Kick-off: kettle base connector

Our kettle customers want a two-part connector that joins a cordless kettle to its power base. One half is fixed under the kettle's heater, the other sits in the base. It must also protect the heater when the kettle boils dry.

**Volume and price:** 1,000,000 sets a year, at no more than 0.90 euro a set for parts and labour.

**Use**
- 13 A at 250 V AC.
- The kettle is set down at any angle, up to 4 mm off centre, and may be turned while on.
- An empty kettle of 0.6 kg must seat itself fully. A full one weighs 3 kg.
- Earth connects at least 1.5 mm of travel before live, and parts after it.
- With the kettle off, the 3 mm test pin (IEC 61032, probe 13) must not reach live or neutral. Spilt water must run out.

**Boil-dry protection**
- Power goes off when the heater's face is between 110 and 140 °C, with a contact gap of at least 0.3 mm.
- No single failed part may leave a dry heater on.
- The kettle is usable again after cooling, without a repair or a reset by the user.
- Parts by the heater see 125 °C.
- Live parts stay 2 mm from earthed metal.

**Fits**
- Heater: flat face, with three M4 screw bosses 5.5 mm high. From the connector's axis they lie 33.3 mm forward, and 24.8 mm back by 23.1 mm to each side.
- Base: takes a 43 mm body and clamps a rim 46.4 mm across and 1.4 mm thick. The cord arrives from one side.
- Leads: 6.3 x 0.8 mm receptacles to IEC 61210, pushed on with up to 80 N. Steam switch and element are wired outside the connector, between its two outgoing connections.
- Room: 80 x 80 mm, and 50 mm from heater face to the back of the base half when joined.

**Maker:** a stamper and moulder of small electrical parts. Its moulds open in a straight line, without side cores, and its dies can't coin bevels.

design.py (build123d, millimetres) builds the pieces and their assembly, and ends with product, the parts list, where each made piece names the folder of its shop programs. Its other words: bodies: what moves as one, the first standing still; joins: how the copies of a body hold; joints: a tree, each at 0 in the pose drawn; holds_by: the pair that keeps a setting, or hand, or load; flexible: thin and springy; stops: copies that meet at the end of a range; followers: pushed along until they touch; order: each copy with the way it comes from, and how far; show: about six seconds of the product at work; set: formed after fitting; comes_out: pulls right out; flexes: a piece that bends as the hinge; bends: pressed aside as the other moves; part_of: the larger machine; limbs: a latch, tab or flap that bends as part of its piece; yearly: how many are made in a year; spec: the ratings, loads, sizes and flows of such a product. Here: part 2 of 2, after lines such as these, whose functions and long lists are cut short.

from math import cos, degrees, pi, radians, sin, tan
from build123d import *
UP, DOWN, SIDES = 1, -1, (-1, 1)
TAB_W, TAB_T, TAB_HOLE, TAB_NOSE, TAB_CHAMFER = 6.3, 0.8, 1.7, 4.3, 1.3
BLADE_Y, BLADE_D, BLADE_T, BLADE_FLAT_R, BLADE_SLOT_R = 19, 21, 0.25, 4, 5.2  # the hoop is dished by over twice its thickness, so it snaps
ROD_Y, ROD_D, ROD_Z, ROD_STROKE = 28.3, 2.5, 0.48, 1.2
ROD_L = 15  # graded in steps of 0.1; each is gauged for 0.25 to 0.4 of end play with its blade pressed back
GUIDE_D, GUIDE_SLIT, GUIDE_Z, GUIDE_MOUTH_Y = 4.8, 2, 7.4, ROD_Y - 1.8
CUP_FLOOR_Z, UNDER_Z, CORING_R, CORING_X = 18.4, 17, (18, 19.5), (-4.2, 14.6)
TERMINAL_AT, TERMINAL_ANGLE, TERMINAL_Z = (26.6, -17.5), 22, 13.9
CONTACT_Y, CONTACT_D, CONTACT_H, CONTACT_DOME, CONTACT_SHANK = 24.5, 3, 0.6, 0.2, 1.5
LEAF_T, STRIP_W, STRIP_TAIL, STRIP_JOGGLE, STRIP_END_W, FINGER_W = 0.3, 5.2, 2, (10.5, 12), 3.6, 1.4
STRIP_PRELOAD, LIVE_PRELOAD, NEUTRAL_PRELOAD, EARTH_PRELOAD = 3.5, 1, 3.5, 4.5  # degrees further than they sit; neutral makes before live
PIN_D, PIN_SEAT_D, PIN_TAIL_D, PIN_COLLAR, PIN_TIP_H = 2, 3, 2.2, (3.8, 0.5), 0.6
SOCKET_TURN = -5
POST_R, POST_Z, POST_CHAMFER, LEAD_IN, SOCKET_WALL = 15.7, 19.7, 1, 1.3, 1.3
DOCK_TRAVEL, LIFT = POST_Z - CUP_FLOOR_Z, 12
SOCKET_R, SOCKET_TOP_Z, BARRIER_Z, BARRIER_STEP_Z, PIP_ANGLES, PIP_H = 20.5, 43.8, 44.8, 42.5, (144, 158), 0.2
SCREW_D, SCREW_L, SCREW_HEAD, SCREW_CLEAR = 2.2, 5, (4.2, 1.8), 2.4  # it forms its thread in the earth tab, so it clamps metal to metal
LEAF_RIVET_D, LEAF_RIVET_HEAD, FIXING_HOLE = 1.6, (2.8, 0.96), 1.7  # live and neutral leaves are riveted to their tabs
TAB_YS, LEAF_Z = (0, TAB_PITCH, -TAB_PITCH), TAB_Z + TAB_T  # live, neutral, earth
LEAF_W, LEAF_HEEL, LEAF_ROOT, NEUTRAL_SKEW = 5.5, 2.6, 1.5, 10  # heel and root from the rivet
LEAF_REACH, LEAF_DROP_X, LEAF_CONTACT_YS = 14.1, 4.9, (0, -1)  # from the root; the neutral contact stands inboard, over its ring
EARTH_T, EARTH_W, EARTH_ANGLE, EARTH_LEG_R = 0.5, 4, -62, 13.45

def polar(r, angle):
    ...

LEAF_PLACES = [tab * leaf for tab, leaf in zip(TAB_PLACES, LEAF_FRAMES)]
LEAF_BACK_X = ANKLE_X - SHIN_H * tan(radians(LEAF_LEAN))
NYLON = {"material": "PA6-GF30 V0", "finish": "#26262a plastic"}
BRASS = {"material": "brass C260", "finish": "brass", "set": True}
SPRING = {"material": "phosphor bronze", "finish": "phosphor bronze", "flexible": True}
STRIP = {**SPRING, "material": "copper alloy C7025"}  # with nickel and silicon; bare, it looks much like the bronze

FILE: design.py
SILVER = {"material": "copper", "finish": "silver", "set": True}
CONTACT = f"contact rivet {CONTACT_D} x {CONTACT_H}, copper faced with 0.3 of AgNi10, 16 A 250 V"
POLES = [("live", 1, -1), ("neutral", 2, 1)]  # name, number of its copies, side
LEAF_RISE = {pole: round(preload * (1 - LEAF_DROP_X / LEAF_REACH), 1) for pole, preload in (("live", LIVE_PRELOAD), ("neutral", NEUTRAL_PRELOAD))}  # the preload, about the root

LEAF_MATES = {"live": "Pin tip-1", "neutral": "Neutral ring-1"}
BLADE_SNAP, STRIP_SWING, LEAF_SWING = 3.2, 3.2, 6.6  # degrees; heat snaps a blade, whose rod lifts its strip


def copies(name, *numbers):
    return [f"{name}-{n}" for n in numbers]


def limb(name, copy, place, root, tip_x, half, angles, *carried):
    """The part of a strip between its root (x, z) and its tip, which bends upward."""
    x, z = root
    axis = Plane(place).y_dir * (-1 if tip_x > x else 1)
    return {"name": name, "of": copy, "box": [[min(x, tip_x), -half, z - 15], [max(x, tip_x), half, z + 3]],
            "at": list((place * Pos(x, 0, z)).position), "axis": list(axis), "range": angles, "with": list(carried)}


def put(way, *names):
    return {"put": list(names), "from": [0, 0, way], "travel": 35}


product = {
    "name": "Kettle control with base socket",
    "yearly": 1000000,
    "part_of": "cordless electric kettle",
    "pieces": {
        "Carrier plate": {"folder": "carrier_plate", "material": "galvanised steel DX51D", "finish": "zinc steel", "set": True},
        "Body": {"folder": "body", **NYLON},
        "Live pin": {"folder": "live_pin", **BRASS},
        "Pin tip": {"bought": f"AgNi10 contact tip {PIN_D} x {PIN_TIP_H}", "material": "silver", "finish": "silver", "grams": 0.02},
        "Neutral ring": {"folder": "neutral_ring", **BRASS, "finish": "silver"},
        "Earth ring": {"folder": "earth_ring", **BRASS, "finish": "tin"},
        "Live strip": {"folder": "live_strip", **STRIP},
        "Neutral strip": {"folder": "neutral_strip", **STRIP},
        "Live terminal": {"folder": "live_terminal", **BRASS},
        "Neutral terminal": {"folder": "neutral_terminal", **BRASS},
        "Fixed contact": {"bought": f"{CONTACT}, grip {TAB_T}", **SILVER},
        "Moving contact": {"bought": f"{CONTACT}, grip {LEAF_T}", **SILVER},
        "Bimetal blade": {"bought": f"calibrated bimetal snap disc {BLADE_D} x {BLADE_T}, MnCuNi on FeNi36, trips at 125 C, resets at 110 C",
                          "material": "thermostat bimetal", "finish": "stainless steel", "grams": 0.55, "flexible": True},
        "Blade rivet": {"folder": "blade_rivet", "material": "cold-heading steel C10C", "finish": "zinc steel", "set": True},
        "Push rod": {"bought": f"steatite rod {ROD_D} x {ROD_L}", "material": "ceramic", "finish": "white ceramic", "grams": 0.2},
        "Socket housing": {"folder": "socket_housing", **NYLON},
        "Supply tab": {"folder": "supply_tab", "material": "brass C260", "finish": "nickel"},
        "Earth tab": {"folder": "earth_tab", "material": "brass C260", "finish": "nickel"},
        "Live leaf": {"folder": "live_leaf", **SPRING},
        "Neutral leaf": {"folder": "neutral_leaf", **SPRING},
        "Earth leaf": {"folder": "earth_leaf", **SPRING},
        "Leaf rivet": {"bought": f"RIVET {LEAF_RIVET_D}x{LEAF_T + TAB_T:g}", "material": "brass C260", "finish": "brass"},
        "Screw": {"bought": f"TAPPING {SCREW_D}x{SCREW_L}", "finish": "nickel"},
    },
    "bodies": {
        "control": ["Body-1"],
        "socket": ["Socket housing-1", "Earth leaf-1", *copies("Supply tab", 1, 2), "Earth tab-1", "Screw-1", "Live leaf-1", "Neutral leaf-1", *copies("Moving contact", 3, 4), *copies("Leaf rivet", 1, 2)],
        **{f"{pole} blade": [f"Bimetal blade-{n}"] for pole, n, _ in POLES},
        **{f"{pole} rod": [f"Push rod-{n}"] for pole, n, _ in POLES},
    },
    "joins": [
        ["Carrier plate-1", "Body-1", "stake"],
        ["Earth ring-1", "Carrier plate-1", "stake"], ["Live pin-1", "Live strip-1", "stake"], ["Neutral ring-1", "Neutral strip-1", "stake"], ["Neutral ring-1", "Body-1", "stake"],
        ["Pin tip-1", "Live pin-1", "weld"],  # a resistance weld
        *[[tab, "Socket housing-1", "press"] for tab in [*copies("Supply tab", 1, 2), "Earth tab-1"]],
        *[[a, b, "stake"] for pole, n, _ in POLES for a, b in (
            (f"{pole.title()} terminal-1", "Body-1"), (f"Fixed contact-{n}", f"{pole.title()} terminal-1"), (f"Moving contact-{n}", f"{pole.title()} strip-1"),
            (f"Blade rivet-{n}", "Carrier plate-1"), (f"Blade rivet-{n}", f"Bimetal blade-{n}"), (f"Moving contact-{n + 2}", f"{pole.title()} leaf-1"))],
    ],
    "joints": [
        {"name": "dock", "type": "turn-slide", "on": "control", "moves": "socket", "at": [0, 0, POST_Z], "axis": [0, 0, 1], "range": [-DOCK_TRAVEL, LIFT], "comes_out": True,
         "holds_by": ["Moving contact-3", "Pin tip-1"]},
        *[{"name": f"{pole} blade", "type": "hinge", "on": "control", "moves": f"{pole} blade", "at": [0, s * (BLADE_Y - BLADE_D / 2), 0], "axis": [s, 0, 0],
           "range": [0, BLADE_SNAP], "flexes": f"Bimetal blade-{n}", "holds_by": "load"} for pole, n, s in POLES],
        *[{"name": f"{pole} rod", "type": "slide", "on": "control", "moves": f"{pole} rod", "at": [0, s * ROD_Y, GUIDE_Z], "axis": [0, 0, 1], "range": [0, ROD_STROKE]} for pole, _, s in POLES],
    ],

    "limbs": [each for pole, n, s in POLES for each in (
        limb(f"{pole} strip", f"{pole.title()} strip-1", Rot(0, 0, s * 90), (STRIP_JOGGLE[0], UNDER_Z - LEAF_T / 2), ROD_Y + 2, STRIP_W, [0, STRIP_SWING], f"Moving contact-{n}"),
        limb(f"{pole} leaf", f"{pole.title()} leaf-1", LEAF_PLACES[n - 1], (0, LEAF_Z + LEAF_T / 2), LEAF_BACK_X - 1, LEAF_W, [-LEAF_RISE[pole], LEAF_SWING], f"Moving contact-{n + 2}"))],
    "followers": [follower for pole, n, _ in POLES for follower in (
        {"joint": f"{pole} rod", "between": [f"Push rod-{n}", f"Bimetal blade-{n}"], "toward": -1},
        {"joint": f"{pole} strip", "between": [f"{pole} strip", f"Push rod-{n}"], "toward": -1},
        {"joint": f"{pole} leaf", "between": [f"Moving contact-{n + 2}", LEAF_MATES[pole]], "toward": -1})],
    "bends": [["Earth leaf-1", "Earth ring-1"]],
    "stops": [{"joint": "dock.slide", "at": -DOCK_TRAVEL, "between": ["Socket housing-1", "Body-1"]},
              *[{"joint": f"{pole} strip", "at": 0, "between": [f"Moving contact-{n}", f"Fixed contact-{n}"]} for pole, n, _ in POLES]],

    "order": [
        *[step for pole, n, _ in POLES for step in (
            {"group": f"{pole} strip", "steps": [{"put": [f"{pole.title()} strip-1"]}, put(DOWN, f"Moving contact-{n}")]},
            {"group": f"{pole} terminal", "steps": [{"put": [f"{pole.title()} terminal-1"]}, put(UP, f"Fixed contact-{n}")]},
            {"group": f"{pole} leaf", "steps": [{"put": [f"{pole.title()} leaf-1"]}, put(DOWN, f"Moving contact-{n + 2}"), put(DOWN, f"Supply tab-{n}"), put(UP, f"Leaf rivet-{n}")]})],
        {"group": "pin", "steps": [{"put": ["Live pin-1"]}, put(UP, "Pin tip-1")]},
        {"group": "plate", "steps": [{"put": ["Carrier plate-1"]}, put(DOWN, *copies("Bimetal blade", 1, 2)), put(DOWN, *copies("Blade rivet", 1, 2))]},
        {"group": "socket", "steps": [{"put": ["Socket housing-1"]}, put(UP, "@live leaf"), put(UP, "@neutral leaf"), put(UP, "Earth tab-1"),
                                      {"put": ["Earth leaf-1"], "path": [[*polar(-1.8, EARTH_ANGLE + SOCKET_TURN), 1.5], [0, 0, 30]]}, put(UP, "Screw-1")]},
        {"put": ["Body-1"]}, put(DOWN, "@live strip"), put(UP, "@pin"), put(DOWN, "@neutral strip"), put(UP, "Neutral ring-1"),
        put(DOWN, "@live terminal"), put(DOWN, "@neutral terminal"), put(DOWN, *copies("Push rod", 1, 2)), put(DOWN, "@plate"),
        put(UP, "Earth ring-1"), put(UP, "@socket"),
    ],
    "show": [
        {"move": {"dock.slide": LIFT}, "seconds": 1},
        {"move": {"dock.slide": -DOCK_TRAVEL}, "seconds": 1},
        {"move": {"dock.turn": 360}, "seconds": 2},
        {"move": {"live blade": BLADE_SNAP, "neutral blade": BLADE_SNAP}, "seconds": 0.7},
        {"move": {"live blade": 0, "neutral blade": 0}, "seconds": 0.7},
        {"move": {"dock.slide": 0}, "seconds": 0.6},
    ],
    # the watts are those of the heater that it switches; the fuse is in the kettle's plug, and the plate earths the heater
    "spec": {"volts": 250, "watts": 3250, "size": [70, 70, 45], "hot": {"Bimetal blade-1": 125, "Bimetal blade-2": 125},
             "loads": [{"on": "Live terminal-1", "newtons": 80, "way": [*polar(-1, TERMINAL_ANGLE), 0], "at": [*TERMINAL_AT, TERMINAL_Z]},  # pushing on a receptacle
                       {"on": "Socket housing-1", "newtons": 30, "way": [0, 0, -1], "at": [-SOCKET_R, 0, SOCKET_TOP_Z]}]},  # a full kettle
}
